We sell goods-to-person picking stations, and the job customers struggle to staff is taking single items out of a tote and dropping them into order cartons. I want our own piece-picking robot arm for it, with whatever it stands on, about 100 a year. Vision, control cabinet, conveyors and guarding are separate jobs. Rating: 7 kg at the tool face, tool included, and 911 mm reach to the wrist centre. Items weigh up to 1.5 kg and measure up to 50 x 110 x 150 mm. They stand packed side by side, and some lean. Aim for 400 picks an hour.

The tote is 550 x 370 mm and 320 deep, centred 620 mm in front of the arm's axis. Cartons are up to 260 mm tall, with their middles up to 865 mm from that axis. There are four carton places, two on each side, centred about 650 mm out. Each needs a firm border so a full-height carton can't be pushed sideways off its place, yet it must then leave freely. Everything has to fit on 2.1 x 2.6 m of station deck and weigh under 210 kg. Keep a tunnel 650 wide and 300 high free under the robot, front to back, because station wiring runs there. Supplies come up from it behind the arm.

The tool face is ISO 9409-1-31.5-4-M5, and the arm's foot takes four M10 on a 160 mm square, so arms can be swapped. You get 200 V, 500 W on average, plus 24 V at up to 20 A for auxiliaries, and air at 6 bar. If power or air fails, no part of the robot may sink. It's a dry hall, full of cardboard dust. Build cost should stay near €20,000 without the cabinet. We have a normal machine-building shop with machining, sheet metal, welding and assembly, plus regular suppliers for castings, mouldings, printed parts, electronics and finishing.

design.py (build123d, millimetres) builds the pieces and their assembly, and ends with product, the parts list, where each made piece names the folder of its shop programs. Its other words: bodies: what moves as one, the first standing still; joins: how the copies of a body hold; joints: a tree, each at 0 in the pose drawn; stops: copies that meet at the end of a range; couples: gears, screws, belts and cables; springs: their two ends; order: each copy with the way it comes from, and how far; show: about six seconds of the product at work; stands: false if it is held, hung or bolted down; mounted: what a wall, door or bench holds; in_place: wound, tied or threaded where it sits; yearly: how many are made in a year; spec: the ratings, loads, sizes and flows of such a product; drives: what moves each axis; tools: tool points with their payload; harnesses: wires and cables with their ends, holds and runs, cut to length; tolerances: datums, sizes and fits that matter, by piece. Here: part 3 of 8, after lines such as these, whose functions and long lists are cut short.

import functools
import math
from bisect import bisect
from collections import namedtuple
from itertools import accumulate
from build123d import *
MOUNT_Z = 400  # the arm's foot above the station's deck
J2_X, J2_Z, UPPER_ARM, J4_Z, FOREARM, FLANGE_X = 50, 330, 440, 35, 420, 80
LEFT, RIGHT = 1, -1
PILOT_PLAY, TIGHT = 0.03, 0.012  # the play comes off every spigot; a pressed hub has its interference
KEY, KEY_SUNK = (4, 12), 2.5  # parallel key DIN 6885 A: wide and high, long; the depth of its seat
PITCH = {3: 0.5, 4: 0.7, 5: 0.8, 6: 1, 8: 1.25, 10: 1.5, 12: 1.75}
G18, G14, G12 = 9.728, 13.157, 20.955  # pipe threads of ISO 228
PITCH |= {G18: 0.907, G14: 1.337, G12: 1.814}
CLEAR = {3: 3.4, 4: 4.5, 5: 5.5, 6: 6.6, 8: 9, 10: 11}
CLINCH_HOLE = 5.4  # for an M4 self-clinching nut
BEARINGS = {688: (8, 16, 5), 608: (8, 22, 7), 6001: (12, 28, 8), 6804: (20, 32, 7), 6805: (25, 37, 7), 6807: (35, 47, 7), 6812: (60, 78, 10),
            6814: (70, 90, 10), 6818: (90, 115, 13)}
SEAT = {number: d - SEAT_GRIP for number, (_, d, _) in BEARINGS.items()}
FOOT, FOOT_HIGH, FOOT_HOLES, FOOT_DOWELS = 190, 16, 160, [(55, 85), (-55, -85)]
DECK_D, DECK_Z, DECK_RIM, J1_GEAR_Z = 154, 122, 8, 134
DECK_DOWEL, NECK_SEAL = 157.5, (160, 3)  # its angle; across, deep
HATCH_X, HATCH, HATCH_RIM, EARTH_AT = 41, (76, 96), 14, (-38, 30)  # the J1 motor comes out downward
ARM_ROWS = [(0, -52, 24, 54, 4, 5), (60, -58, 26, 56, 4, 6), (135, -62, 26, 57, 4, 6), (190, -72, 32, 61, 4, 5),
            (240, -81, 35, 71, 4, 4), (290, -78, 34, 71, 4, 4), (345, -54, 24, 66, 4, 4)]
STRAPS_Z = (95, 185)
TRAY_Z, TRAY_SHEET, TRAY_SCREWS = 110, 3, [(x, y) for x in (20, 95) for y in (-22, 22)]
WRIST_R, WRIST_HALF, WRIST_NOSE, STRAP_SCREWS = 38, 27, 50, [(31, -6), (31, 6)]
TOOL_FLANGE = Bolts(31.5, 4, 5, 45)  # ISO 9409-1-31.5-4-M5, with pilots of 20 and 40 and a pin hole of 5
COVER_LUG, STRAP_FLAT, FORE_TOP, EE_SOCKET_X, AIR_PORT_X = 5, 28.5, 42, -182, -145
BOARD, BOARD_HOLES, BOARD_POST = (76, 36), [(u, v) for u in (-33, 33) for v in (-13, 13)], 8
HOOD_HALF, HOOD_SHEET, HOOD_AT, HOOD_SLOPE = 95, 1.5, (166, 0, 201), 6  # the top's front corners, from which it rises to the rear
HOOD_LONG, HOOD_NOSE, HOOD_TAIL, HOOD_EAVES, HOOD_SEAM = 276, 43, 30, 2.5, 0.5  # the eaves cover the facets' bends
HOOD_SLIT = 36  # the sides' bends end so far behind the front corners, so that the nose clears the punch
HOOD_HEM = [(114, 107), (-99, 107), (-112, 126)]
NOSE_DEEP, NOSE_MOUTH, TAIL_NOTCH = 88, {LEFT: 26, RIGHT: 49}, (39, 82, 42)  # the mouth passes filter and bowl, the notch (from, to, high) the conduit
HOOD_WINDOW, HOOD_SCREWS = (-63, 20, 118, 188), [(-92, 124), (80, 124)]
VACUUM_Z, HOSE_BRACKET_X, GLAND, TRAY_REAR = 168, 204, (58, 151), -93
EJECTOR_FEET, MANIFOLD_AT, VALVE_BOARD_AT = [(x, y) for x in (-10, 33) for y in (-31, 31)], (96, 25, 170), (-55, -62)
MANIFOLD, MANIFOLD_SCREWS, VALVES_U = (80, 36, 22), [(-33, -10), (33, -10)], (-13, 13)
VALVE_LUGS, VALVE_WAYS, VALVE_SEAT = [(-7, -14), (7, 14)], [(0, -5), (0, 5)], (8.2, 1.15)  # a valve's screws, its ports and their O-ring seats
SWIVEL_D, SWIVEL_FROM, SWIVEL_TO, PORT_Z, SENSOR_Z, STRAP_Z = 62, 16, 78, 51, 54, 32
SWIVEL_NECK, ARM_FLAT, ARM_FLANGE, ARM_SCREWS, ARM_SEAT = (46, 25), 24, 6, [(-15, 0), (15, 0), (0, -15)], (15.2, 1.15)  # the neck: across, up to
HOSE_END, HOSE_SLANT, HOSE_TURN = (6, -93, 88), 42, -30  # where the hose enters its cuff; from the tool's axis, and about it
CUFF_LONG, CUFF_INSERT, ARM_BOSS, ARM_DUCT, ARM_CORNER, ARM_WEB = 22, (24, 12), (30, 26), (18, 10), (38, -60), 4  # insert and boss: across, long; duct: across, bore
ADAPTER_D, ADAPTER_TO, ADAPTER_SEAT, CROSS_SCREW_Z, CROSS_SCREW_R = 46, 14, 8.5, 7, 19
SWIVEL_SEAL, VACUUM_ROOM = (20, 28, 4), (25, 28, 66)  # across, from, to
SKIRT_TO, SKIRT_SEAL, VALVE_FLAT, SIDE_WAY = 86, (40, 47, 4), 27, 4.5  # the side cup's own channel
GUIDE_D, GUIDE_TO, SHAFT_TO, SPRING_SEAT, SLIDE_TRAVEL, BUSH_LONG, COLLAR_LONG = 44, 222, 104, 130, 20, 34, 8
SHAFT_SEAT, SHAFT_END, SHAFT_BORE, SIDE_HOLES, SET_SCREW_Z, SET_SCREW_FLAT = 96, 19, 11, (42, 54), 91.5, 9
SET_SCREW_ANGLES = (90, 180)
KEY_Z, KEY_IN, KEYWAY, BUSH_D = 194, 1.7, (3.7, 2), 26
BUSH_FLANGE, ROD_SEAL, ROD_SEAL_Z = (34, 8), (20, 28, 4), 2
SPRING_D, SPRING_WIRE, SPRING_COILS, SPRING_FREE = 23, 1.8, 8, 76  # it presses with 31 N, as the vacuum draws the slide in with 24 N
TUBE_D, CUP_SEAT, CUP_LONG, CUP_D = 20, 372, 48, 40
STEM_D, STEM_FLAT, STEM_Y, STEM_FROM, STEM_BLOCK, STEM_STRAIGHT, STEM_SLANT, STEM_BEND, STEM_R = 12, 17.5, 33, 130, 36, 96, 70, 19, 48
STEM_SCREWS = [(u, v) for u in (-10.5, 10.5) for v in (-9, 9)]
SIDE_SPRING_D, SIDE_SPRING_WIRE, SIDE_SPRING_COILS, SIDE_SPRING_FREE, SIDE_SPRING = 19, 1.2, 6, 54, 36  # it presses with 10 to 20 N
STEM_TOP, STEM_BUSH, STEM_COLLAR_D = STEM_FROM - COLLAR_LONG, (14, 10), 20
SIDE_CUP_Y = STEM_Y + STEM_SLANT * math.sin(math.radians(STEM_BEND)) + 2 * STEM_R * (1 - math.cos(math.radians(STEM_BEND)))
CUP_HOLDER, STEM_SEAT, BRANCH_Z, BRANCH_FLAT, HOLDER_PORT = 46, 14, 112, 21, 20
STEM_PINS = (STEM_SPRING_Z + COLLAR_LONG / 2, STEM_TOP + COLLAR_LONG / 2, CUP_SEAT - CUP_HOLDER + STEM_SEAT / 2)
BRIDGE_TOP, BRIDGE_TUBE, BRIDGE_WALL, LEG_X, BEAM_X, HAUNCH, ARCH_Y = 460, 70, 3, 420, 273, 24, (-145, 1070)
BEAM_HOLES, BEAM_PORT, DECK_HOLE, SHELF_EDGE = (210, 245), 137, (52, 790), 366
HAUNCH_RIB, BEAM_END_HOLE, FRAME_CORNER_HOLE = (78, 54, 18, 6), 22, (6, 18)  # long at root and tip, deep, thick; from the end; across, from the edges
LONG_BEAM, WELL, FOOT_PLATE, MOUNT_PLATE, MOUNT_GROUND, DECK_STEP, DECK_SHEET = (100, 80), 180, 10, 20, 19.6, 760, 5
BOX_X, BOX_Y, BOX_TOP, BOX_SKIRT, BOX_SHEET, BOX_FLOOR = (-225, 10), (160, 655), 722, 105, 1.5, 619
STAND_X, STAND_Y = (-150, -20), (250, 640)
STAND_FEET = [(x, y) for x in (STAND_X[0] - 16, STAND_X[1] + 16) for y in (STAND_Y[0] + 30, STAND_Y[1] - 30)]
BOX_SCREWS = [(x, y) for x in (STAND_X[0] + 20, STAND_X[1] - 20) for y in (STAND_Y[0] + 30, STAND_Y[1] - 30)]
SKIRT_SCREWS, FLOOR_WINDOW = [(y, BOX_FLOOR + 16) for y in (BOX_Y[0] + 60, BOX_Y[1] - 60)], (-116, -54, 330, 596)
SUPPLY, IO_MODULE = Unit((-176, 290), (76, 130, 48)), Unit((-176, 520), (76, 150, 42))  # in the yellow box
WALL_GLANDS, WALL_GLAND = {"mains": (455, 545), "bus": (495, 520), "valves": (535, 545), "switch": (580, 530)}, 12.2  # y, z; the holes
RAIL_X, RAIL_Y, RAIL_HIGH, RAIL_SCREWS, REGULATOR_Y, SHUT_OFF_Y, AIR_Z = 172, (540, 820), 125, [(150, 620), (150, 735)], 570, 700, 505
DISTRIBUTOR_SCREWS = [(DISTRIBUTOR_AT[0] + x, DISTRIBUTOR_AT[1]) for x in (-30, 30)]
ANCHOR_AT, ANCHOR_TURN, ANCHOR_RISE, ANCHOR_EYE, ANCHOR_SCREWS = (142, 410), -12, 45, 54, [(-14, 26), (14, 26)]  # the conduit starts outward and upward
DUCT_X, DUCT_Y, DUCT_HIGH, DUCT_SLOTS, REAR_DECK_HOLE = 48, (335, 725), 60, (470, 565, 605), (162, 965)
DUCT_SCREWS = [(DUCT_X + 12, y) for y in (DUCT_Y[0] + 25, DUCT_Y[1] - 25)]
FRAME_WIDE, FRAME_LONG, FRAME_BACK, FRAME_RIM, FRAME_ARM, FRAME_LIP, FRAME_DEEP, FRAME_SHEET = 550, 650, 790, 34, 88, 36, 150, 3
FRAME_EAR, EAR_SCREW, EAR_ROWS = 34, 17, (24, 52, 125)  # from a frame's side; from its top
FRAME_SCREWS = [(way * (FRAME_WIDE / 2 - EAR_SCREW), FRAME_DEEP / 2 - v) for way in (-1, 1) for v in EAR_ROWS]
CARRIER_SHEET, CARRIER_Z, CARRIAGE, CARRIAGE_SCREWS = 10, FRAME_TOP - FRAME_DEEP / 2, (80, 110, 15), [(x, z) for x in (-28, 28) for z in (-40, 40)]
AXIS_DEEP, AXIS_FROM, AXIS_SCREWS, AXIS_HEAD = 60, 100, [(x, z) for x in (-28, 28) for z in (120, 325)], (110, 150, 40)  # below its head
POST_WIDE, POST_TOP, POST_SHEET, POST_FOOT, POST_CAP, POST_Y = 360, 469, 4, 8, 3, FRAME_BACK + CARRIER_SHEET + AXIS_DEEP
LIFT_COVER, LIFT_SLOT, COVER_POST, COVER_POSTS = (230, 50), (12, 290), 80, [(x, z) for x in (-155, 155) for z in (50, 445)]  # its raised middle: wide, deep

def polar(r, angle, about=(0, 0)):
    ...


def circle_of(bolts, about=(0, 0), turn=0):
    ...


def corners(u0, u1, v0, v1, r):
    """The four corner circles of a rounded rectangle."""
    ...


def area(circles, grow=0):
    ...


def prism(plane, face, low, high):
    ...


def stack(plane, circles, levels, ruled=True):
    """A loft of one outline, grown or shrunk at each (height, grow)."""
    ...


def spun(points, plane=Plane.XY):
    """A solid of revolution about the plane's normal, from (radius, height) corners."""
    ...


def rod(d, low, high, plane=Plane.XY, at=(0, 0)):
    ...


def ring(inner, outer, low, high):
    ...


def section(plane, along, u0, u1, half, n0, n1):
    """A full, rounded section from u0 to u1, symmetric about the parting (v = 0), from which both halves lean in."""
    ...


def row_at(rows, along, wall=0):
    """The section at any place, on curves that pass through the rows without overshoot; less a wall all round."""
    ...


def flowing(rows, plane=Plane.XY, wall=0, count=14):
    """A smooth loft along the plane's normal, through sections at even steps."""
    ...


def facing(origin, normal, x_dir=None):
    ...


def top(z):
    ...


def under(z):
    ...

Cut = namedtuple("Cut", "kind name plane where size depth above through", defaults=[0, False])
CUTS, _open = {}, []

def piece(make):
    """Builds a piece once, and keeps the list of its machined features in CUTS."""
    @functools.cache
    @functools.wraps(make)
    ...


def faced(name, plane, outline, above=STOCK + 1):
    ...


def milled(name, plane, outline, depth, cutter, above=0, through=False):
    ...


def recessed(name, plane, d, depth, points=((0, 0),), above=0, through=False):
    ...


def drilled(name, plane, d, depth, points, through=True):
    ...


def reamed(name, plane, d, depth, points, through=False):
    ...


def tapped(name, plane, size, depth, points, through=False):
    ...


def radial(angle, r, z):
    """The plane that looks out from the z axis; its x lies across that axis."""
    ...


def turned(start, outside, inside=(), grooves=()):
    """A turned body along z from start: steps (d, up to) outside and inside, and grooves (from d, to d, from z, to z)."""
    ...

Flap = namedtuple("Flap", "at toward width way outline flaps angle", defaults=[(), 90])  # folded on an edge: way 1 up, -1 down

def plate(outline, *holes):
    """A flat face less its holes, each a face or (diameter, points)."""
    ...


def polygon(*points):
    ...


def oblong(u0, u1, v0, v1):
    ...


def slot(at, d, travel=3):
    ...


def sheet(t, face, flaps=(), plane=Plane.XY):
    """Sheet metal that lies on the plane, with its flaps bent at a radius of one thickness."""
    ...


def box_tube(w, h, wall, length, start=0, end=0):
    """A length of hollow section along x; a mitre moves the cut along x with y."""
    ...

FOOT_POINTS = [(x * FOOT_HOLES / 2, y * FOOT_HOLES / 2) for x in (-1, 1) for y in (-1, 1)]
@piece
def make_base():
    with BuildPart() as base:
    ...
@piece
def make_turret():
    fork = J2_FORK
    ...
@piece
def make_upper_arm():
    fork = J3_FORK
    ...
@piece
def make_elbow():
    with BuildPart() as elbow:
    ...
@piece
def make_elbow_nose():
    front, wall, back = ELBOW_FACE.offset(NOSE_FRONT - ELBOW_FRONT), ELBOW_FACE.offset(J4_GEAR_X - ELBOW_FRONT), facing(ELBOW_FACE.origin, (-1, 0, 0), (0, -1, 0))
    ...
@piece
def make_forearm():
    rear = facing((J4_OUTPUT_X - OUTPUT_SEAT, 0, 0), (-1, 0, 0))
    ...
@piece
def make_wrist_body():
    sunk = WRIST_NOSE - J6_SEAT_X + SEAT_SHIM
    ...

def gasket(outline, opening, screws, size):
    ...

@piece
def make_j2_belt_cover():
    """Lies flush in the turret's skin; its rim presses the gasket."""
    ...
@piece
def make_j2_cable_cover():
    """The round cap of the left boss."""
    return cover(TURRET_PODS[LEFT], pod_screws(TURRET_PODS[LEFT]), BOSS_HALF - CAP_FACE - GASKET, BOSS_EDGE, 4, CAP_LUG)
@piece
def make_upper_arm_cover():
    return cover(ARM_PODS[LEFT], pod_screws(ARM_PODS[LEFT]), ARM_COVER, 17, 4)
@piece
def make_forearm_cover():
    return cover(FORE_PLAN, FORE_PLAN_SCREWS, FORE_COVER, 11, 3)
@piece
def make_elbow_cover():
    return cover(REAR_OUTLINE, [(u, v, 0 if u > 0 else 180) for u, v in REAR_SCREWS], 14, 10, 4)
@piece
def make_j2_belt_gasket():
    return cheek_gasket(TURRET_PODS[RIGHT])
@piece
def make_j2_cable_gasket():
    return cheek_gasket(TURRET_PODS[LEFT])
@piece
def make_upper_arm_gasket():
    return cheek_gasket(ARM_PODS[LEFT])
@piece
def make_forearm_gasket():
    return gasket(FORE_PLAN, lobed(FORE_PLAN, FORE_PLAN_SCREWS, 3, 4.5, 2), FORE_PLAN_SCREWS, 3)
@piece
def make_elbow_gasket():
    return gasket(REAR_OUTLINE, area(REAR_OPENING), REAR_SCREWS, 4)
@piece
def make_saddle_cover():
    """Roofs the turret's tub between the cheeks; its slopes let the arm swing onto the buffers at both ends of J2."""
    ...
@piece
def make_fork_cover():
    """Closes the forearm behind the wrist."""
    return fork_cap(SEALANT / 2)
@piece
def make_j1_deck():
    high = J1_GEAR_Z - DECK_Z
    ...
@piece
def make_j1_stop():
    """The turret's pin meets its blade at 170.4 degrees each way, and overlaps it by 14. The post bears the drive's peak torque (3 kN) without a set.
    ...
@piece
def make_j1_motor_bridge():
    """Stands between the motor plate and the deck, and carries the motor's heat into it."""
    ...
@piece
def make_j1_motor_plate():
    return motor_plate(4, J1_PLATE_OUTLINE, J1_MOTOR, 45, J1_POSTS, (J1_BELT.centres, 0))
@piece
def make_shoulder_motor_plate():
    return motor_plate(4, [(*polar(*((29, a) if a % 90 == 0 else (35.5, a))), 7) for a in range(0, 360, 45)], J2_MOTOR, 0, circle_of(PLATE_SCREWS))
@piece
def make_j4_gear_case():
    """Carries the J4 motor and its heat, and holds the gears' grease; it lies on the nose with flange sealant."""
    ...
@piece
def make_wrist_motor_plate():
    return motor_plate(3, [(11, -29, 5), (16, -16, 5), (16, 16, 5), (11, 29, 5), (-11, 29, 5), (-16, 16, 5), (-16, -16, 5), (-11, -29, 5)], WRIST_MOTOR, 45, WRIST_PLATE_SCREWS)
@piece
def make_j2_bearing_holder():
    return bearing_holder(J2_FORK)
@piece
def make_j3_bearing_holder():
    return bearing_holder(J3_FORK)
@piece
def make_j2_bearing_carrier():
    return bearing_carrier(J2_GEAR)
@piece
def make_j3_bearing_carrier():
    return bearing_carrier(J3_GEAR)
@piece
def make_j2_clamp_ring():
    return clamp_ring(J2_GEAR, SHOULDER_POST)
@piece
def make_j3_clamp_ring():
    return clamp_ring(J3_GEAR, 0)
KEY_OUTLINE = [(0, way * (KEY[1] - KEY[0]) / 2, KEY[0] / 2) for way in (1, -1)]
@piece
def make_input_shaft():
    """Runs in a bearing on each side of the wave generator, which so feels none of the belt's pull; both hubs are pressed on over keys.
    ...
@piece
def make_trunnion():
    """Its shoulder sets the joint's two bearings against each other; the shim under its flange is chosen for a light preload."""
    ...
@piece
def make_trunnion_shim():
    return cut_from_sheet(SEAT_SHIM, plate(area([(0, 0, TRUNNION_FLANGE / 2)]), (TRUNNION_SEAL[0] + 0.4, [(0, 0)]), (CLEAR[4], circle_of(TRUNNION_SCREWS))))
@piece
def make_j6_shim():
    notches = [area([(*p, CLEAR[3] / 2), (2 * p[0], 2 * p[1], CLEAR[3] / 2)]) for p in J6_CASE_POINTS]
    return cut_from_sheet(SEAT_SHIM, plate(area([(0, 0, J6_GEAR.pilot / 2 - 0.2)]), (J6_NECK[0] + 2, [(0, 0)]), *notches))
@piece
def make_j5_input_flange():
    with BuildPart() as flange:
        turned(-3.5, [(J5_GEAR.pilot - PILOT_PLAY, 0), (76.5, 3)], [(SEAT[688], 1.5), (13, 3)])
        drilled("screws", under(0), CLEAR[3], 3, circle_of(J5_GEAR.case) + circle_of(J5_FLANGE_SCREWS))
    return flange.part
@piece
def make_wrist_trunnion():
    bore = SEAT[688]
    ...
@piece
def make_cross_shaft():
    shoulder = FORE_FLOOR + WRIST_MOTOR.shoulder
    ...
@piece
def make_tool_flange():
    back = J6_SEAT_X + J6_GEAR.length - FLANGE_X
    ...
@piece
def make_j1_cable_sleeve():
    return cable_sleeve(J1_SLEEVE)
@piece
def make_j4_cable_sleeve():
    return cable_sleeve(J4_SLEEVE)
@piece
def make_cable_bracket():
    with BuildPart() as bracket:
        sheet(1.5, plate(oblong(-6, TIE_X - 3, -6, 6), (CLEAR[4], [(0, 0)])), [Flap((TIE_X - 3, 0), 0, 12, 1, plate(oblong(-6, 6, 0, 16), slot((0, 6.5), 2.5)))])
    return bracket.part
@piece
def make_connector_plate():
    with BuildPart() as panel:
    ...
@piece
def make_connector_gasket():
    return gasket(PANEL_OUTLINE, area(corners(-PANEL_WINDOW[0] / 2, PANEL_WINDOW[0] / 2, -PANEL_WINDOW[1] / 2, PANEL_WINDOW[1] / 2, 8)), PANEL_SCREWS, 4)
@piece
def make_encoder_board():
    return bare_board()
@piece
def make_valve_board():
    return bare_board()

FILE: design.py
# ======================================================================== hood
def hood_facet(corner, foot, deep, point, inner, notch=None):
    """Folded inward on a side's edge, which runs from corner to foot. It follows the top toward its point, which rests on it, and ends at y = inner."""
    t, way = HOOD_SHEET, math.copysign(1, corner[0])
    along = (Vector(foot) - Vector(corner)).normalized()
    outward, half = Vector(along.Y, -along.X) * way, deep / 2 - 2 * t
    middle = Vector(corner) + along * (deep - half)
    angle = round(math.degrees(math.atan2(HOOD_HALF - 2 * t, point * along.Y)))
    cos, sin = polar(1, angle)

    def place(y, down):
        v = (HOOD_HALF - t * (2 - cos) - y) / sin
        return -way * ((HOOD_SEAM - t - middle.Y - (v * cos + t * sin) * outward.Y) / along.Y + down), v
    root = HOOD_HALF - t * (2 - cos)
    high = half + way * place(root, 0)[0]
    gap = [place(notch[k], high - up * notch[2]) for k, up in ((0, 0), (0, 1), (1, 1), (1, 0))] if notch else []
    outline = [place(root, high - 2 * half), place(root - t, 0), place(inner, 0), place(inner, high), *gap, place(root, high)]
    return Flap((middle.X, middle.Y), math.degrees(math.atan2(outward.Y, outward.X)), 2 * half, -1, polygon(*outline[::int(way)]), angle=angle)


@piece
def make_hood():
    """One blank: the six-sided top, two sides, and on each side a facet of the nose and one of the tail."""
    plane = Plane(Pos(HOOD_AT) * Rot(0, HOOD_SLOPE, 0))
    half, rear, middle, sides = HOOD_HALF - 2 * HOOD_SHEET, -HOOD_LONG - HOOD_EAVES, -(HOOD_LONG + HOOD_SLIT) / 2, []
    for side in (LEFT, RIGHT):
        def on_flap(x, z):
            p = plane.to_local_coords(Vector(x, 0, z))
            return side * (p.X - middle), -p.Z - HOOD_SHEET
        x0, x1, z0, z1 = HOOD_WINDOW
        front, back, hem = (-side * middle, 0), (-side * (HOOD_LONG + middle), 0), [on_flap(*p) for p in HOOD_HEM]
        window = polygon(on_flap(x0, z0), on_flap(x1, z0), on_flap(x1, z1), on_flap(x0, z1))
        facets = [hood_facet(front, hem[0], NOSE_DEEP, HOOD_NOSE, NOSE_MOUTH[side]),
                  hood_facet(back, hem[-1], math.dist(back, hem[-1]), HOOD_TAIL, HOOD_SEAM, TAIL_NOTCH if side == LEFT else None)]
        wall = plate(polygon(*[back, front, *hem][::side]), window, (5, [on_flap(*p) for p in HOOD_SCREWS]))
        sides.append(Flap((middle, side * half), side * 90, HOOD_LONG - HOOD_SLIT, -1, wall, facets))
    with BuildPart() as hood:
        sheet(HOOD_SHEET, polygon((HOOD_EAVES + HOOD_NOSE, 0), (HOOD_EAVES, half), (rear, half), (rear - HOOD_TAIL, 0), (rear, -half), (HOOD_EAVES, -half)), sides, plane)
    return hood.part


@piece
def make_hood_pane():
    x0, x1, z0, z1 = HOOD_WINDOW
    with BuildPart() as pane:
        sheet(2, area(corners(x0 - 6, x1 + 6, z0 - 5, z1 + 6, 3)))
    return pane.part


VALVE_POSTS = [(VALVE_BOARD_AT[0] + u, VALVE_BOARD_AT[1] + v) for u, v in BOARD_HOLES]


@piece
def make_tray():
    bend = 2 * TRAY_SHEET
    edge, rear = HOOD_HALF - HOOD_SHEET - bend, TRAY_REAR
    with BuildSketch() as floor:
        add([area(corners(rear, HOOD_HEM[0][0] - 2, 4 - edge, edge - 4, 3)), oblong(rear, 0, 4 - edge, edge - 4)])
        for x, _ in HOOD_SCREWS:
            add([oblong(x - 12, x + 12, *span) for span in ((-edge, 4.5 - edge), (edge - 4.5, edge))])
        add(oblong(rear - 4, rear, GLAND[0] - 22, GLAND[0] + 22))
    tabs = [Flap((x, side * edge), side * 90, 24, 1, plate(oblong(-12, 12, 0, 18), (CLINCH_HOLE, [(0, z - TRAY_Z - bend)]))) for x, z in HOOD_SCREWS for side in (LEFT, RIGHT)]
    gland = Flap((rear - 4, GLAND[0]), 180, 44, 1, plate(oblong(-22, 22, 0, GLAND[1] - TRAY_Z + 14), (20.5, [(0, GLAND[1] - TRAY_Z - bend)])))
    with BuildPart() as tray:
        sheet(TRAY_SHEET, plate(floor.face(), (CLEAR[5], TRAY_SCREWS), (CLINCH_HOLE, EJECTOR_FEET)), [*tabs, gland])
        tapped("board posts", top(TRAY_SHEET), 3, TRAY_SHEET, VALVE_POSTS, through=True)
    return tray.part


@piece
def make_hose_bracket():
    eye = VACUUM_Z - TRAY_Z - TRAY_SHEET - 6
    with BuildPart() as bracket:
        sheet(3, plate(polygon((80, -31), (125, -31), (HOSE_BRACKET_X - 6, -23), (HOSE_BRACKET_X - 6, 23), (125, 31), (80, 31)), (CLEAR[5], TRAY_SCREWS[2:])),
              [Flap((HOSE_BRACKET_X - 6, 0), 0, 46, 1, plate(polygon((-23, 0), (23, 0), (23, eye + 12), (12, eye + 23), (-12, eye + 23), (-23, eye + 12)), (21.5, [(0, eye)])))])
    return bracket.part


VALVE_SCREWS, VALVE_PORTS = ([(u + x, y) for u in VALVES_U for x, y in points] for points in (VALVE_LUGS, VALVE_WAYS))


@piece
def make_manifold():
    """One gallery feeds both valves; each valve's outlet runs straight through to the ejector"""
    long, wide, thick = MANIFOLD
    inlet = facing((long / 2, 5, thick / 2), (1, 0, 0))
    with BuildPart() as block:
        Box(long, wide, thick, align=(Align.CENTER, Align.CENTER, Align.MIN))
        faced("valve face", top(thick), oblong(-long, long, -wide, wide))
        faced("ejector face", under(0), oblong(-long, long, -wide, wide))
        tapped("inlet G1/8", inlet, G18, 8, [(0, 0)])
        drilled("gallery", inlet, 8, long / 2 + 18, [(0, 0)], through=False)
        drilled("valve inlets", top(thick), 4.5, thick / 2, [(u, 5) for u in VALVES_U], through=False)
        drilled("valve outlets and screws", top(thick), CLEAR[4], thick + 1, [(u, -5) for u in VALVES_U] + MANIFOLD_SCREWS)
        recessed("O-ring seats", under(0), 9.2, 1.15, [(u, 5) for u in VALVES_U])
        recessed("seats of the valves' O-rings", top(thick), *VALVE_SEAT, VALVE_PORTS)
        tapped("valve screws", top(thick), 3, 7, VALVE_SCREWS)
    return block.part


@piece
def make_fender():
    """The dark pad that two ties strap to the upper arm, where the conduit can rub."""
    with BuildPart() as pad:
        add(stack(Plane.XZ, corners(-34, -4, STRAPS_Z[0] - 8, STRAPS_Z[1] + 8, 9), [(-48, 0), (-68, 0), (-73, -5)]))
        add(flowing(ARM_ROWS, wall=-0.05), mode=Mode.SUBTRACT)
        add([strap_round(z, 2.2, 5.6) for z in STRAPS_Z], mode=Mode.SUBTRACT)
    return pad.part


def strap_round(z, grow, wide):
    return Solid.make_loft([section(Plane.XY, *row_at(ARM_ROWS, h, -grow)) for h in (z - wide / 2, z + wide / 2)])


# ======================================================================== suction tool
def flat_along(name, plane, long, above):
    milled(name, plane, area(corners(-28, 28, -long / 2, long / 2, 6.5)), 0, 12, above=above)


@piece
def make_tool_adapter():
    """Stays on the flange, ISO 9409-1-31.5-4-M5. Two screws across it draw the tool's shaft against its bore: with them and the strap off, the whole tool comes away."""
    with BuildPart() as adapter:
        turned(-3, [(ADAPTER_D, ADAPTER_TO)], [(40 + PILOT_PLAY, 0), (20, ADAPTER_TO)])
        recessed("heads of the flange screws", top(ADAPTER_TO), 9, ADAPTER_TO - ADAPTER_SEAT, circle_of(TOOL_FLANGE))
        drilled("flange screws", under(0), CLEAR[5], ADAPTER_SEAT, circle_of(TOOL_FLANGE))
        reamed("pin hole", under(0), 5, ADAPTER_TO, [(TOOL_FLANGE.circle / 2, 0)], through=True)
        for angle in SET_SCREW_ANGLES:
            recessed("head of the cross screw", radial(angle, ADAPTER_D / 2, CROSS_SCREW_Z), 9, ADAPTER_D / 2 - CROSS_SCREW_R)
            drilled("cross screw", radial(angle, CROSS_SCREW_R, CROSS_SCREW_Z), CLEAR[5], 10, [(0, 0)])
    return adapter.part


@piece
def make_tool_shaft():
    """The edges of its side holes are rounded before it is anodised, as a seal passes them."""
    with BuildPart() as shaft:
        turned(0.5, [(20 - PILOT_PLAY, ADAPTER_TO), (22.5, SWIVEL_FROM), (20 - PILOT_PLAY, SHAFT_SEAT + 0.5), (SHAFT_END - 0.06, SHAFT_TO)],
               grooves=[(SHAFT_END, SHAFT_END - 2.4, SHAFT_TO - 4, SHAFT_TO - 2)])
        drilled("vacuum bore", top(SHAFT_TO), SHAFT_BORE, SHAFT_TO - SIDE_HOLES[0] + 4, [(0, 0)], through=False)
        drilled("side holes", radial(180, 10, 0), 7, 20, [(0, z) for z in SIDE_HOLES])
        for angle in SET_SCREW_ANGLES:
            tapped("cross screw", radial(angle, 10, CROSS_SCREW_Z), 5, 8.3, [(0, 0)])
            milled("flat for the set screw", radial(angle, SET_SCREW_FLAT, SET_SCREW_Z), area(corners(-10, 10, -3, 3, 2.2)), 0, 4, above=1.5)
    return shaft.part


SIDE_VALVE_PLANE, HOSE_ARM_PLANE = radial(90, VALVE_FLAT, SENSOR_Z), radial(270, ARM_FLAT, PORT_Z)
CUFF_PLANE = Plane(Pos(HOSE_END) * Rot(0, 0, HOSE_TURN) * Rot(0, HOSE_SLANT - 180, 0)).offset(-CUFF_LONG)


@piece
def make_swivel():
    """Stands still with the wrist. Its middle room feeds the centre cup through the tool shaft."""
    seat, wide = SEAT[6804], BEARINGS[6804][2]
    with BuildPart() as sleeve:
        turned(SWIVEL_FROM, [SWIVEL_NECK, (SWIVEL_D, SKIRT_TO)],
               [(seat, SWIVEL_FROM + wide), (SWIVEL_SEAL[1], VACUUM_ROOM[1]), (VACUUM_ROOM[0], VACUUM_ROOM[2]), (SWIVEL_SEAL[1], SWIVEL_TO - wide), (seat, SWIVEL_TO),
                (SKIRT_SEAL[1] - 2, SKIRT_TO - SKIRT_SEAL[2]), (SKIRT_SEAL[1], SKIRT_TO)])
        flat_along("front", radial(180, ARM_FLAT - 4, PORT_Z - 10), 62, 12)
        flat_along("flat for the hose arm", radial(270, ARM_FLAT, PORT_Z - 10), 62, 8)
        recessed("seat of the arm's O-ring", HOSE_ARM_PLANE, *ARM_SEAT)
        drilled("vacuum port", HOSE_ARM_PLANE, ARM_DUCT[1], 14, [(0, 0)])
        tapped("arm screws", HOSE_ARM_PLANE, 4, 7, ARM_SCREWS)
        flat_along("flat for strap and sensor", radial(0, STRAP_FLAT, (SWIVEL_FROM + SKIRT_TO) / 2), 84, 3)
        tapped("sensor port G1/8", radial(0, STRAP_FLAT, SENSOR_Z), G18, 18, [(0, 0)], through=True)
        tapped("strap screws", radial(0, STRAP_FLAT, STRAP_Z), 4, 8, [(y, 0) for _, y in STRAP_SCREWS])
        flat_along("flat for the side cup's valve", SIDE_VALVE_PLANE, 38, 5)
        recessed("seats of the valve's O-rings", SIDE_VALVE_PLANE, *VALVE_SEAT, VALVE_WAYS)
        drilled("way to the valve", SIDE_VALVE_PLANE, SIDE_WAY, 16, VALVE_WAYS[:1])
        drilled("way from the valve", SIDE_VALVE_PLANE, SIDE_WAY, 9, VALVE_WAYS[1:], through=False)
        drilled("way to the skirt", top(SWIVEL_TO), SIDE_WAY, SWIVEL_TO - SENSOR_Z - 3, [(0, 20)], through=False)
        tapped("valve screws", SIDE_VALVE_PLANE, 3, 7, VALVE_LUGS)
    return sleeve.part


@piece
def make_hose_arm():
    """Holds the suction hose out to the right of the wrist, on a slant, so that it passes the forearm at both ends of J5. The vacuum runs through it."""
    (d, bore), (boss_d, long) = ARM_DUCT, ARM_BOSS
    knee = CUFF_PLANE.offset(-long).origin
    path = [HOSE_ARM_PLANE.origin, HOSE_ARM_PLANE.offset(d / 2 + 7).origin, Vector(*ARM_CORNER, knee.Z), knee]

    def duct(across):
        return [*(rod(across, 0, (b - a).length, Plane(a, z_dir=b - a)) for a, b in zip(path, path[1:])), *(Pos(p) * Solid.make_sphere(across / 2 + 0.5) for p in path[1:3])]
    with BuildPart() as arm:
        add(prism(HOSE_ARM_PLANE, area([(15, 0, 5), (14, 15, 5), (-10, 15, 5), (-15, 0, 5), (0, -15, 5)]), 0, ARM_FLANGE))
        add([*duct(d), Pos(knee) * Solid.make_sphere(boss_d / 2 + 0.5), rod(boss_d, -long, 0, CUFF_PLANE)])
        add(prism(Plane.XY, area([(*ARM_CORNER, 15), (knee.X, knee.Y, 23)]), knee.Z, knee.Z + ARM_WEB))
        add([*duct(bore), Pos(knee) * Solid.make_sphere(bore / 2 + 2.5), rod(bore + 4, -long, 0, CUFF_PLANE), rod(CUFF_INSERT[0] + 0.1, -CUFF_INSERT[1], 0, CUFF_PLANE)], mode=Mode.SUBTRACT)
        add([rod(CLEAR[4], -1, ARM_FLANGE, HOSE_ARM_PLANE, p) for p in ARM_SCREWS], mode=Mode.SUBTRACT)
    return arm.part


STRAP_HOLES = [(y, z) for x, y in STRAP_SCREWS for z in (x - FLANGE_X, STRAP_Z)]


@piece
def make_swivel_strap():
    with BuildPart() as strap:
        sheet(2, plate(area(corners(-12, 12, STRAP_SCREWS[0][0] - FLANGE_X - 5, STRAP_Z + 7, 4)), (CLEAR[4], STRAP_HOLES)))
    return strap.part


COLLAR_FROM = GUIDE_TO - BUSH_LONG - COLLAR_LONG

STEM_PLANE = radial(90, STEM_FLAT, STEM_FROM + STEM_BLOCK / 2)


@piece
def make_slide_guide():
    with BuildPart() as guide:
        turned(SWIVEL_TO, [(24, SWIVEL_TO + 3), (SKIRT_SEAL[0], SKIRT_TO + 1), (GUIDE_D, GUIDE_TO)],
               [(20, SHAFT_SEAT), (SHAFT_END, SPRING_SEAT), (SPRING_D + 1, COLLAR_FROM - SLIDE_TRAVEL), (BUSH_D, GUIDE_TO)])
        tapped("key screw", radial(0, GUIDE_D / 2, KEY_Z), 5, 10, [(0, 0)], through=True)
        for angle in SET_SCREW_ANGLES:
            tapped("set screw", radial(angle, GUIDE_D / 2, SET_SCREW_Z), 5, 13, [(0, 0)], through=True)
        flat_along("flat for the branch", radial(0, BRANCH_FLAT, BRANCH_Z), 18, 3)
        tapped("branch port G1/8", radial(0, BRANCH_FLAT, BRANCH_Z), G18, 6.5, [(0, 0)])
        drilled("way from the skirt", under(SWIVEL_TO + 3), SIDE_WAY, BRANCH_Z - SWIVEL_TO - 3, [(14.5, 0)], through=False)
        flat_along("flat for the stem block", STEM_PLANE, STEM_BLOCK + 0.4, 6)
        tapped("stem block screws", STEM_PLANE, 4, 6, STEM_SCREWS)
    return guide.part


@piece
def make_slide_bush():
    """The rod seal is folded into a groove behind the front lip."""
    with BuildPart() as bush:
        turned(-BUSH_LONG, [(BUSH_D + 0.04, 0), BUSH_FLANGE], [(TUBE_D + 0.1, ROD_SEAL_Z), (TUBE_D + 3, BUSH_FLANGE[1])], [(TUBE_D + 2.9, ROD_SEAL[1], ROD_SEAL_Z, ROD_SEAL_Z + ROD_SEAL[2] + 0.3)])
        drilled("key screw", radial(0, BUSH_D / 2 + 0.1, KEY_Z - GUIDE_TO), CLEAR[5], 4.5, [(0, 0)])
    return bush.part


@piece
def make_slide_collar():
    with BuildPart() as collar:
        turned(0, [(BUSH_D - 0.1, COLLAR_LONG)], [(TUBE_D - 0.05, COLLAR_LONG)])
        drilled("cross pin", radial(90, BUSH_D / 2, COLLAR_LONG / 2), 3, BUSH_D, [(0, 0)])
    return collar.part


@piece
def make_slide_spring():
    with BuildPart() as spring:
        add(ring(SPRING_D - 2 * SPRING_WIRE, SPRING_D, 0, COLLAR_FROM - SPRING_SEAT))
    return spring.part


@piece
def make_slide_tube():
    """Its outside is ground to size, for the bush, the seal and the collar."""
    _open[-1].append(Cut("saw", "", Plane.XY, {"axis": "Z", "section": {"type": "tube", "d": TUBE_D + 1, "wall": 5}, "from": COLLAR_FROM, "to": CUP_SEAT}, 0, 0))
    with BuildPart() as tube:
        add(ring(TUBE_D - 9, TUBE_D, COLLAR_FROM, CUP_SEAT))
        tapped("cup thread G1/4", top(CUP_SEAT), G14, 11, [(0, 0)])
        drilled("cross pin", radial(90, TUBE_D / 2, COLLAR_FROM + COLLAR_LONG / 2), 3, TUBE_D, [(0, 0)])
        milled("keyway", radial(0, TUBE_D / 2, KEY_Z), area([(0, v, KEYWAY[0] / 2) for v in (-1, SLIDE_TRAVEL + 1)]), KEYWAY[1], 3)  # turns the cup with J6; it ends inside the bush
    return tube.part


@piece
def make_stem_block():
    high, axis = 30, STEM_Y - STEM_FLAT
    with BuildPart() as block:
        Box(30, STEM_BLOCK, high, align=(Align.CENTER, Align.CENTER, Align.MIN))
        faced("seat", under(0), oblong(-30, 30, -30, 30))
        faced("top", top(high), oblong(-30, 30, -30, 30))
        reamed("seat of the bushes", facing((0, STEM_BLOCK / 2, axis), (0, 1, 0)), STEM_BUSH[0], STEM_BLOCK, [(0, 0)], through=True)
        drilled("screws", top(high), CLEAR[4], high, STEM_SCREWS)
        tapped("key screw", top(high), 5, high - axis - 6, [(0, 0)], through=True)
    return block.part


STEM_END = CUP_SEAT - CUP_HOLDER + STEM_SEAT - STEM_TOP - STEM_STRAIGHT - STEM_SLANT * math.cos(math.radians(STEM_BEND)) - 2 * STEM_R * math.sin(math.radians(STEM_BEND))


@piece
def make_side_stem():
    with BuildPart() as stem:
        with BuildLine() as path:
            run = Line((0, 0), (STEM_STRAIGHT, 0))
            for turn, straight in ((STEM_BEND, STEM_SLANT), (-STEM_BEND, STEM_END)):
                bend = JernArc(run @ 1, run % 1, STEM_R, turn)
                run = Line(bend @ 1, bend @ 1 + (bend % 1) * straight)
        with BuildSketch(Plane.YZ):
            Circle(STEM_D / 2)
        sweep(path=path.wire())
        drilled("cross pins", top(STEM_D / 2), 3, STEM_D, [(z - STEM_TOP, y) for z, y in zip(STEM_PINS, (0, 0, SIDE_CUP_Y - STEM_Y))])
        milled("keyway", facing((COLLAR_LONG + STEM_BLOCK / 2, STEM_D / 2, 0), (0, 1, 0)), area([(u, 0, KEYWAY[0] / 2) for u in (-1, SLIDE_TRAVEL + 1)]), KEYWAY[1], 3)
    return stem.part


def stem_collar(start, *neck):
    with BuildPart() as collar:
        turned(start, [*neck, (STEM_COLLAR_D, COLLAR_LONG)], [(STEM_D + 0.1, COLLAR_LONG)])
        drilled("cross pin", radial(0, STEM_COLLAR_D / 2, COLLAR_LONG / 2), 3, STEM_COLLAR_D, [(0, 0)])
    return collar.part


@piece
def make_stem_collar():
    """The side stem hangs on it"""
    return stem_collar(0)


@piece
def make_spring_collar():
    """Seats the side spring; its neck meets the block at the end of the stroke"""
    return stem_collar(SLIDE_TRAVEL - SIDE_SPRING, (16, 0))


@piece
def make_side_spring():
    with BuildPart() as spring:
        add(ring(SIDE_SPRING_D - 2 * SIDE_SPRING_WIRE, SIDE_SPRING_D, 0, SIDE_SPRING))
    return spring.part


@piece
def make_cup_holder():
    with BuildPart() as holder:
        turned(-CUP_HOLDER, [(28, 0)])
        reamed("stem", under(-CUP_HOLDER), STEM_D + PILOT_PLAY, STEM_SEAT, [(0, 0)])
        tapped("cup thread G1/4", top(0), G14, 11, [(0, 0)])
        drilled("vacuum bore", top(0), 8.8, HOLDER_PORT + 5.5, [(0, 0)], through=False)
        flat_along("flat for the branch", radial(0, 12, -HOLDER_PORT), 16, 3)
        tapped("branch port G1/8", radial(0, 12, -HOLDER_PORT), G18, 8, [(0, 0)])
        drilled("cross pin", radial(0, 14, STEM_PINS[2] - CUP_SEAT), 3, 28, [(0, 0)])
    return holder.part


# ======================================================================== bridge, yellow box, window frames
BEAM_Z, KNEE = BRIDGE_TOP - BRIDGE_TUBE / 2, (90 - HAUNCH) / 2
KNEE_Z = BEAM_Z - (LEG_X - BEAM_X) * math.tan(math.radians(HAUNCH))
SPAN = (ARCH_Y[0] + BRIDGE_TUBE / 2, ARCH_Y[1] - BRIDGE_TUBE / 2)


def sawn(*sizes):
    with BuildPart() as tube:
        box_tube(*sizes)
    return tube.part


def cut_from_sheet(t, face, flaps=()):
    with BuildPart() as part:
        sheet(t, face, flaps)
    return part.part


@piece
def make_bridge_leg():
    return sawn(BRIDGE_TUBE, BRIDGE_TUBE, BRIDGE_WALL, KNEE_Z - FOOT_PLATE, -KNEE, 0)


@piece
def make_bridge_haunch():
    return sawn(BRIDGE_TUBE, BRIDGE_TUBE, BRIDGE_WALL, (LEG_X - BEAM_X) / math.cos(math.radians(HAUNCH)), -HAUNCH / 2, KNEE)


@piece
def make_haunch_rib():
    root, tip, deep, thick = HAUNCH_RIB
    return cut_from_sheet(thick, polygon((-root / 2, 0), (-tip / 2, -deep), (tip / 2, -deep), (root / 2, 0)))


@piece
def make_cross_beam():
    with BuildPart() as beam:
        box_tube(BRIDGE_TUBE, BRIDGE_TUBE, BRIDGE_WALL, 2 * BEAM_X, -HAUNCH / 2, HAUNCH / 2)
        drilled("holes for the station's sensors", top(BRIDGE_TUBE / 2), 9, BRIDGE_WALL, [(BEAM_X + side * x, 0) for x in BEAM_HOLES for side in (1, -1)])
        drilled("cable hole", top(BRIDGE_TUBE / 2), 20, BRIDGE_WALL, [(BEAM_X + BEAM_PORT, 0)])
    return beam.part


@piece
def make_long_beam():
    with BuildPart() as beam:
        box_tube(*LONG_BEAM, BRIDGE_WALL, SPAN[1] - SPAN[0])
        drilled("cable holes", Plane.XZ.offset(LONG_BEAM[0] / 2), 20, BRIDGE_WALL, [((SPAN[1] - SPAN[0]) / 2, 0), (SPAN[1] - SPAN[0] - BEAM_END_HOLE, 0)])
    return beam.part


@piece
def make_foot_plate():
    return cut_from_sheet(FOOT_PLATE, plate(area(corners(-45, 45, -75, 75, 10)), (13.5, [(0, -56), (0, 0), (0, 56)])))  # the middle hole vents the arch


def hatch_outline(rim):
    x, y = HATCH[1] / 2 + rim, HATCH[0] / 2 + rim
    return corners(-x, x, -HATCH_X - y, -HATCH_X + y, 7)


HATCH_SCREWS = [c[:2] for c in hatch_outline(HATCH_RIM)]


@piece
def make_hatch():
    return cut_from_sheet(2, plate(area(hatch_outline(HATCH_RIM)), (CLEAR[5], HATCH_SCREWS)))


@piece
def make_hatch_gasket():
    return gasket(hatch_outline(HATCH_RIM), area(hatch_outline(0)), HATCH_SCREWS, 5)


@piece
def make_mounting_plate():
    with BuildPart() as pad:
        sheet(MOUNT_PLATE, plate(oblong(-WELL, WELL, SPAN[0], -SPAN[0] + 15), area(hatch_outline(0))))
        tapped("hatch screws", under(0), 5, 10, [(x, -y) for x, y in HATCH_SCREWS])
        faced("pad", top(MOUNT_GROUND), oblong(-200, 200, -200, 200))
        tapped("foot bolts", top(MOUNT_GROUND), 10, MOUNT_GROUND, FOOT_POINTS, through=True)
        reamed("foot dowels", top(MOUNT_GROUND), 8 - TIGHT, MOUNT_GROUND, [(y, -x) for x, y in FOOT_DOWELS], through=True)
    return pad.part


ANCHOR = Pos(*ANCHOR_AT, MOUNT_Z) * Rot(0, 0, ANCHOR_TURN)


@piece
def make_well_deck():
    with BuildPart() as deck:
        sheet(DECK_SHEET, plate(oblong(-WELL, WELL, -SPAN[0] + 15, DECK_STEP + 90), slot(DECK_HOLE, 80, 70)))  # the supplies come up through this slot
        anchor = [tuple((ANCHOR * Pos(*p)).position)[:2] for p in ANCHOR_SCREWS]
        tapped("what stands in the well", top(DECK_SHEET), 5, DECK_SHEET, STAND_FEET + DUCT_SCREWS + RAIL_SCREWS + anchor + DISTRIBUTOR_SCREWS, through=True)
    return deck.part


@piece
def make_rear_deck():
    return cut_from_sheet(3, plate(oblong(-WELL, WELL, DECK_STEP + 86, SPAN[1]), (20, [REAR_DECK_HOLE])),
                          [Flap((0, DECK_STEP + 86), 270, 2 * WELL, -1, oblong(-WELL, WELL, 0, BRIDGE_TOP - MOUNT_Z - 12))])


@piece
def make_side_shelf():
    half = (SPAN[1] - SPAN[0]) / 2
    return cut_from_sheet(3, oblong(WELL + 70, SHELF_EDGE, -half, half), [Flap((SHELF_EDGE, 0), 0, 2 * half, -1, oblong(-half, half, 0, 20))])


def unit_screws(unit):
    return [(unit.at[0], unit.at[1] + way * (unit.size[1] / 2 + 7)) for way in (-1, 1)]


UNIT_SCREWS = unit_screws(SUPPLY) + unit_screws(IO_MODULE)


@piece
def make_yellow_box():
    """The lid of the control box."""
    bend = 2 * BOX_SHEET
    (x0, x1), (y0, y1), deep = (BOX_X[0] + bend, BOX_X[1] - bend), (BOX_Y[0] + bend, BOX_Y[1] - bend), BOX_SKIRT - bend
    x, y, wide, long = (x0 + x1) / 2, (y0 + y1) / 2, x1 - x0 - 2, y1 - y0 - 2
    side = plate(oblong(-long / 2, long / 2, 0, deep), (5, [(u - y, BOX_TOP - bend - z) for u, z in SKIRT_SCREWS]))
    end = oblong(-wide / 2, wide / 2, 0, deep)
    return cut_from_sheet(BOX_SHEET, oblong(x0, x1, y0, y1),
                          [Flap((x, y1), 90, wide, -1, end), Flap((x, y0), 270, wide, -1, end), Flap((x1, y), 0, long, -1, side), Flap((x0, y), 180, long, -1, side)])


@piece
def make_box_floor():
    """Closes the yellow box from below and carries its two units; their cables come up out of the stand"""
    x0, x1, y, half = BOX_X[0] + BOX_SHEET + 4, BOX_X[1] - BOX_SHEET - 4, sum(BOX_Y) / 2, (BOX_Y[1] - BOX_Y[0]) / 2 - 2.5
    rim = plate(oblong(-half, half, 0, 22), (CLINCH_HOLE, [(u - y, z - BOX_FLOOR - 4) for u, z in SKIRT_SCREWS]))
    floor = plate(oblong(x0, x1, y - half, y + half), area(corners(*FLOOR_WINDOW, 12)), (5, BOX_SCREWS), (CLINCH_HOLE, UNIT_SCREWS))
    return cut_from_sheet(2, floor, [Flap((x1, y), 0, 2 * half, 1, rim), Flap((x0, y), 180, 2 * half, 1, rim)])


def stand_wall(*holes):
    """A side and an end of the closed stand under the yellow box, drawn upright about its middle."""
    half, high = (STAND_Y[1] - STAND_Y[0]) / 2 - 4, BOX_FLOOR - MOUNT_Z
    foot = plate(oblong(1 - half, half - 1, 0, 24), (6, [(26 - half, 14), (half - 26, 14)]))
    head = plate(oblong(1 - half, half - 1, 0, 28), (CLINCH_HOLE, [(26 - half, 16), (half - 26, 16)]))
    end = oblong(5 - high / 2, high / 2 - 5, 0, STAND_X[1] - STAND_X[0] - 4)
    with BuildPart() as wall:
        sheet(2, plate(oblong(-half, half, 4, high - 4), *holes),
              [Flap((0, 4), 270, 2 * half - 2, 1, foot), Flap((0, high - 4), 90, 2 * half - 2, -1, head), Flap((-half, high / 2), 180, high - 10, -1, end)], Plane.YZ.offset(-2))
    return wall.part


@piece
def make_box_stand():
    return stand_wall()


@piece
def make_gland_wall():
    return stand_wall((WALL_GLAND, [(y - sum(STAND_Y) / 2, z - MOUNT_Z) for y, z in WALL_GLANDS.values()]))


@piece
def make_cable_duct():
    """Roofs the robot cable along the well; the stand's wall closes its other side."""
    y, half = sum(DUCT_Y) / 2, (DUCT_Y[1] - DUCT_Y[0]) / 2
    slots = [area([(u, DUCT_HIGH / 2 + v, 8) for v in (8, -8)]) for u in DUCT_SLOTS]
    foot = plate(oblong(-half, half, 0, 20), (6, [(y - v, u - DUCT_X - 2) for u, v in DUCT_SCREWS]))
    roof = oblong(-half, half, 0, DUCT_X - STAND_X[1] - 6)
    with BuildPart() as duct:
        sheet(2, plate(oblong(*DUCT_Y, 4, DUCT_HIGH - 4), *slots), [Flap((y, 4), 270, 2 * half, 1, foot), Flap((y, DUCT_HIGH - 4), 90, 2 * half, -1, roof)], Plane.YZ.offset(DUCT_X - 2))
    return duct.part


AIR_SCREWS = [(y + u, AIR_Z) for y in (REGULATOR_Y, SHUT_OFF_Y) for u in (-14, 14)]


@piece
def make_air_rail():
    y, half = sum(RAIL_Y) / 2, (RAIL_Y[1] - RAIL_Y[0]) / 2
    wall = plate(oblong(-half, half, 0, RAIL_HIGH - 6), (CLEAR[5], [(y - u, z - MOUNT_Z - 6) for u, z in AIR_SCREWS]))
    return cut_from_sheet(3, plate(oblong(RAIL_X - 36, RAIL_X - 3, *RAIL_Y), (CLEAR[5], RAIL_SCREWS)), [Flap((RAIL_X - 3, y), 0, 2 * half, 1, wall)])


@piece
def make_conduit_anchor():
    """Holds the conduit's lower gland close behind the arm, which gives the short arch the length for the arm's reach."""
    eye = plate(polygon((-24, 0), (24, 0), (24, ANCHOR_EYE + 10), (13, ANCHOR_EYE + 21), (-13, ANCHOR_EYE + 21), (-24, ANCHOR_EYE + 10)), (20.5, [(0, ANCHOR_EYE)]))
    return cut_from_sheet(3, plate(oblong(-24, 24, 0, 38), (CLEAR[5], ANCHOR_SCREWS)), [Flap((0, 0), 270, 48, 1, eye, angle=90 - ANCHOR_RISE)])


@piece
def make_window_frame():
    """Rims the place of an order carton. Its two arms reach past the lift's cover, and each gusset ends in an ear that is screwed to the carrier.
    The lips at the front and between the arms catch a full-height carton."""
    bend = 2 * FRAME_SHEET
    x, y0, y1, arm = FRAME_WIDE / 2 - bend, bend, FRAME_BACK - bend, FRAME_WIDE / 2 - FRAME_ARM
    half, lip, deep = (y1 - y0 - 1) / 2, FRAME_LIP - bend, FRAME_DEEP - bend
    catch = arm - 20  # half the lip between the arms, which pass beside the press's die
    gussets = []
    for way in (1, -1):
        middle, reach = deep / 2 + 2, deep / 2 - 2
        ear = plate(oblong(-reach, reach, 0, FRAME_EAR - bend), (7, [(way * (v - bend - middle), EAR_SCREW - bend) for v in EAR_ROWS]))
        outline = polygon((-half, 0), (half, 0), (half, (deep, lip)[way > 0]), (-half, (lip, deep)[way > 0]))
        gussets.append(Flap((way * x, y1 - half), 90 - way * 90, 2 * half, -1, outline, [Flap((-way * half, middle), 90 + way * 90, 2 * reach, -1, ear)]))
    holes = (FRAME_CORNER_HOLE[0], [(way * (x + bend - FRAME_CORNER_HOLE[1]), FRAME_CORNER_HOLE[1]) for way in (1, -1)])
    window = area(corners(FRAME_RIM - bend - x, x + bend - FRAME_RIM, FRAME_RIM, FRAME_LONG - FRAME_RIM, 14))
    rim = plate(oblong(-x, x, y0, y1), window, area(corners(-arm, arm, FRAME_LONG - bend, FRAME_BACK + 20, 14)), holes)
    return cut_from_sheet(FRAME_SHEET, rim, [Flap((0, y0), 270, 2 * x - 2, -1, oblong(1 - x, x - 1, 0, lip)),
                                             Flap((0, FRAME_LONG - bend), 90, 2 * catch, -1, oblong(-catch, catch, 0, lip)), *gussets])


@piece
def make_frame_carrier():
    """Rides on the lift's carriage, and reaches out between post and cover to the frame's ears"""
    x, z = FRAME_WIDE / 2 - 5, FRAME_DEEP / 2 - 8
    with BuildPart() as carrier:
        sheet(CARRIER_SHEET, plate(area(corners(-x, x, -z, z, 6))))
        drilled("carriage screws", top(CARRIER_SHEET), CLEAR[6], CARRIER_SHEET, CARRIAGE_SCREWS)
        tapped("frame screws", top(CARRIER_SHEET), 6, CARRIER_SHEET, FRAME_SCREWS, through=True)
    return carrier.part


POST_MIDDLE, POST_HALF = (POST_TOP + POST_FOOT) / 2, (POST_TOP - POST_FOOT) / 2
COVER_Y = POST_Y - COVER_POST


@piece
def make_frame_post():
    """The channel that carries a lift's axis."""
    x = POST_WIDE / 2 - 2 * POST_SHEET
    flange = oblong(-POST_HALF, POST_HALF, 0, AXIS_DEEP - 2 * POST_SHEET)
    with BuildPart() as post:
        sheet(POST_SHEET, plate(oblong(-x, x, POST_FOOT, POST_TOP), (CLEAR[6], AXIS_SCREWS)),
              [Flap((way * x, POST_MIDDLE), 90 - way * 90, 2 * POST_HALF, 1, flange) for way in (1, -1)], Plane.XZ.offset(-POST_Y - POST_SHEET))
        tapped("cover posts", Plane.XZ.offset(-POST_Y), 4, POST_SHEET, COVER_POSTS, through=True)
    return post.part


@piece
def make_lift_cover():
    """A hat section in front of axis and carrier; the slot shows where the carriage stands."""
    (wide, deep), half = LIFT_COVER, POST_HALF - 1
    x, sides = wide / 2 - 3, []
    for way in (1, -1):
        wing = plate(oblong(-half, half, 0, (POST_WIDE - wide) / 2 - 1.5), (5, [(way * (POST_MIDDLE - z), u - wide / 2 - 1.5) for u, z in COVER_POSTS[2:]]))
        sides.append(Flap((way * x, POST_MIDDLE), 90 - way * 90, 2 * half, -1, oblong(-half, half, 0, deep - 4.5), [Flap((0, deep - 4.5), 90, 2 * half, 1, wing)]))
    sight = area([(0, POST_MIDDLE + way * LIFT_SLOT[1] / 2 + 40, LIFT_SLOT[0] / 2) for way in (1, -1)])
    with BuildPart() as hat:
        sheet(1.5, plate(oblong(-x, x, POST_MIDDLE - half, POST_MIDDLE + half), sight), sides, Plane.XZ.offset(deep - COVER_Y))
    return hat.part


@piece
def make_post_cap():
    x, hat, rear, wing = POST_WIDE / 2, LIFT_COVER[0] / 2, POST_Y + POST_SHEET, COVER_Y - 1.5
    right = [(hat - 3, wing - LIFT_COVER[1] + 3, 3), (hat + 3, wing - 3, -3), (x - 3, wing + 3, 3), (x - 8, rear - 8, 8)]
    opening = area(corners(-CARRIAGE[0] / 2 - 2, CARRIAGE[0] / 2 + 2, POST_Y - AXIS_DEEP - 2, rear + 5, 2))
    return cut_from_sheet(POST_CAP, plate(area(right + [(-u, v, r) for u, v, r in right[::-1]]), opening))


@piece
def make_post_foot():
    outline = (-POST_WIDE / 2 - 34, POST_WIDE / 2 + 34, COVER_Y - LIFT_COVER[1] - 4, POST_Y + 12)
    return cut_from_sheet(POST_FOOT, plate(area(corners(*outline, 10)), (11, corners(*outline, 16))))


def united(solids, less=()):
    with BuildPart() as part:
        add(solids)
        if less:
            add(less, mode=Mode.SUBTRACT)
    return part.part


def block(x0, x1, y0, y1, z0, z1, r=1):
    return prism(Plane.XY, area(corners(x0, x1, y0, y1, r)), z0, z1)


def hexagon(across, low, high, plane=Plane.XY):
    return prism(plane, polygon(*(polar(across / math.sqrt(3), a) for a in range(0, 360, 60))), low, high)


def flatted(d, low, high):
    """A shaft end with one flat, toward +x."""
    return rod(d, low, high) - block(0.4 * d, d, -d, d, low - 1, high + 1)


def thread(size, start, end, male=False):
    return {"male": male, "d": size, "pitch": PITCH[size], "from": start, "to": end}


def threads(size, points, start, end):
    return [thread(size, (*p, start), (*p, end)) for p in points]


@functools.cache
def cap_screw(size, length):
    head, key = {3: (5.5, 2.5), 4: (7, 3), 5: (8.5, 4), 6: (10, 5), 8: (13, 6), 10: (16, 8)}[size]
    r, tip = size / 2, 0.12 * size
    return united(spun([(0, -length), (r - tip, -length), (r, tip - length), (r, 0), (head / 2, 0), (head / 2, 0.9 * size), (0.45 * head, size), (0, size)]), [hexagon(key, 0.45 * size, size)])


@functools.cache
def button_screw(size, length):
    head, high = 1.9 * size, 0.55 * size
    return united(spun([(0, -length), (size / 2, -length), (size / 2, 0), (head / 2, 0), (head / 2, 0.15 * high), (0.42 * head, 0.55 * high), (0.25 * head, high), (0, high)]), [hexagon(0.62 * size, 0.3 * high, high)])


def set_screw(size, length):
    return united(spun([(0, -length), (0.3 * size, -length), (size / 2, 0.2 * size - length), (size / 2, 0), (0, 0)]), [hexagon(size / 2, -2, 0)])


def dog_screw():
    return united([rod(5, -9.5, 0), rod(3.5, -12, -9.5)], [hexagon(2.5, -2, 0)])


def tapping_screw(d, length):
    return united(spun([(0, -length), (0.3, -length), (d / 2, 2.3 - length), (d / 2, 0), (2.75, 0), (2.75, 1.4), (1.8, 2.4), (0, 2.4)]))


@functools.cache
def washer(inner, outer, thick):
    return united(ring(inner, outer, 0, thick))


def dowel(d, length):
    r, tip = d / 2, d / 10
    return united(spun([(0, 0), (r - tip, 0), (r, tip), (r, length - tip), (r - tip, length), (0, length)]))


@functools.cache
def standoff(size, length, stud):
    return united([hexagon({3: 5.5, 4: 7}[size], 0, length), rod(size, -stud, 0)], [rod(size, length - 2 * size, length)])


def standoff_threads(size, length, stud):
    return [thread(size, (0, 0, 0), (0, 0, -stud), True), thread(size, (0, 0, length), (0, 0, length - 2 * size))]


@functools.cache
def clinch_nut():
    return united([ring(4, 7.9, 0, 2), ring(4, CLINCH_HOLE, -0.9, 0)])


@functools.cache
def bearing(number, outer):
    bore, d, wide = BEARINGS[number]
    race, groove, low, high = bore + 0.32 * (d - bore), bore + 0.23 * (d - bore), 0.35 * wide, 0.65 * wide
    if outer:
        return united([ring(race + 0.1, d, 0, wide), ring(groove + 0.1, d, low, high)])  # with the row of balls
    return united(ring(bore, race, 0, wide), [ring(groove, d, low, high)])


@functools.cache
def lip_seal(shaft, d, wide):
    r, rim = shaft / 2, d / 2
    return united(spun([(r, 0.5), (r + 1, 0.5), (r + 1.6, wide - 1), (rim - 1.2, wide - 1), (rim - 1.2, 0), (rim, 0), (rim, wide), (r + 0.8, wide), (r, 1.5)]))


def neck_seal():
    """Sits in the base's neck; its lip presses up against the turret's skirt"""
    r, rim, deep = DECK_D / 2, NECK_SEAL[0] / 2, NECK_SEAL[1]
    return united(spun([(r, -deep), (rim + 0.1, -deep), (rim + 0.1, 0), (r + 1.4, 0.4), (rim + 1, 2.3), (rim + 0.6, 2.8), (r, 0.8)]))


def o_ring(bore, cord):
    return united(Solid.make_torus((bore + cord) / 2, cord / 2))


def grommet(sleeve, bundle):
    return united([ring(bundle, sleeve.bore + 0.4, -4, 3), ring(bundle, sleeve.bore + 3, 3, 4)])


def circlip(inner, outer, thick):
    return united(ring(inner, outer, 0, thick), [block(0, outer, -outer / 10, outer / 10, -1, 2)])


def parallel_key():
    return united(prism(Plane.XY, area(KEY_OUTLINE), 0, KEY[0]))


def keyed_bore(d, low, high):
    return [rod(d, low, high), prism(Plane.XY, oblong(0, d / 2 + KEY[0] - KEY_SUNK + 0.3, -KEY[0] / 2, KEY[0] / 2), low, high)]
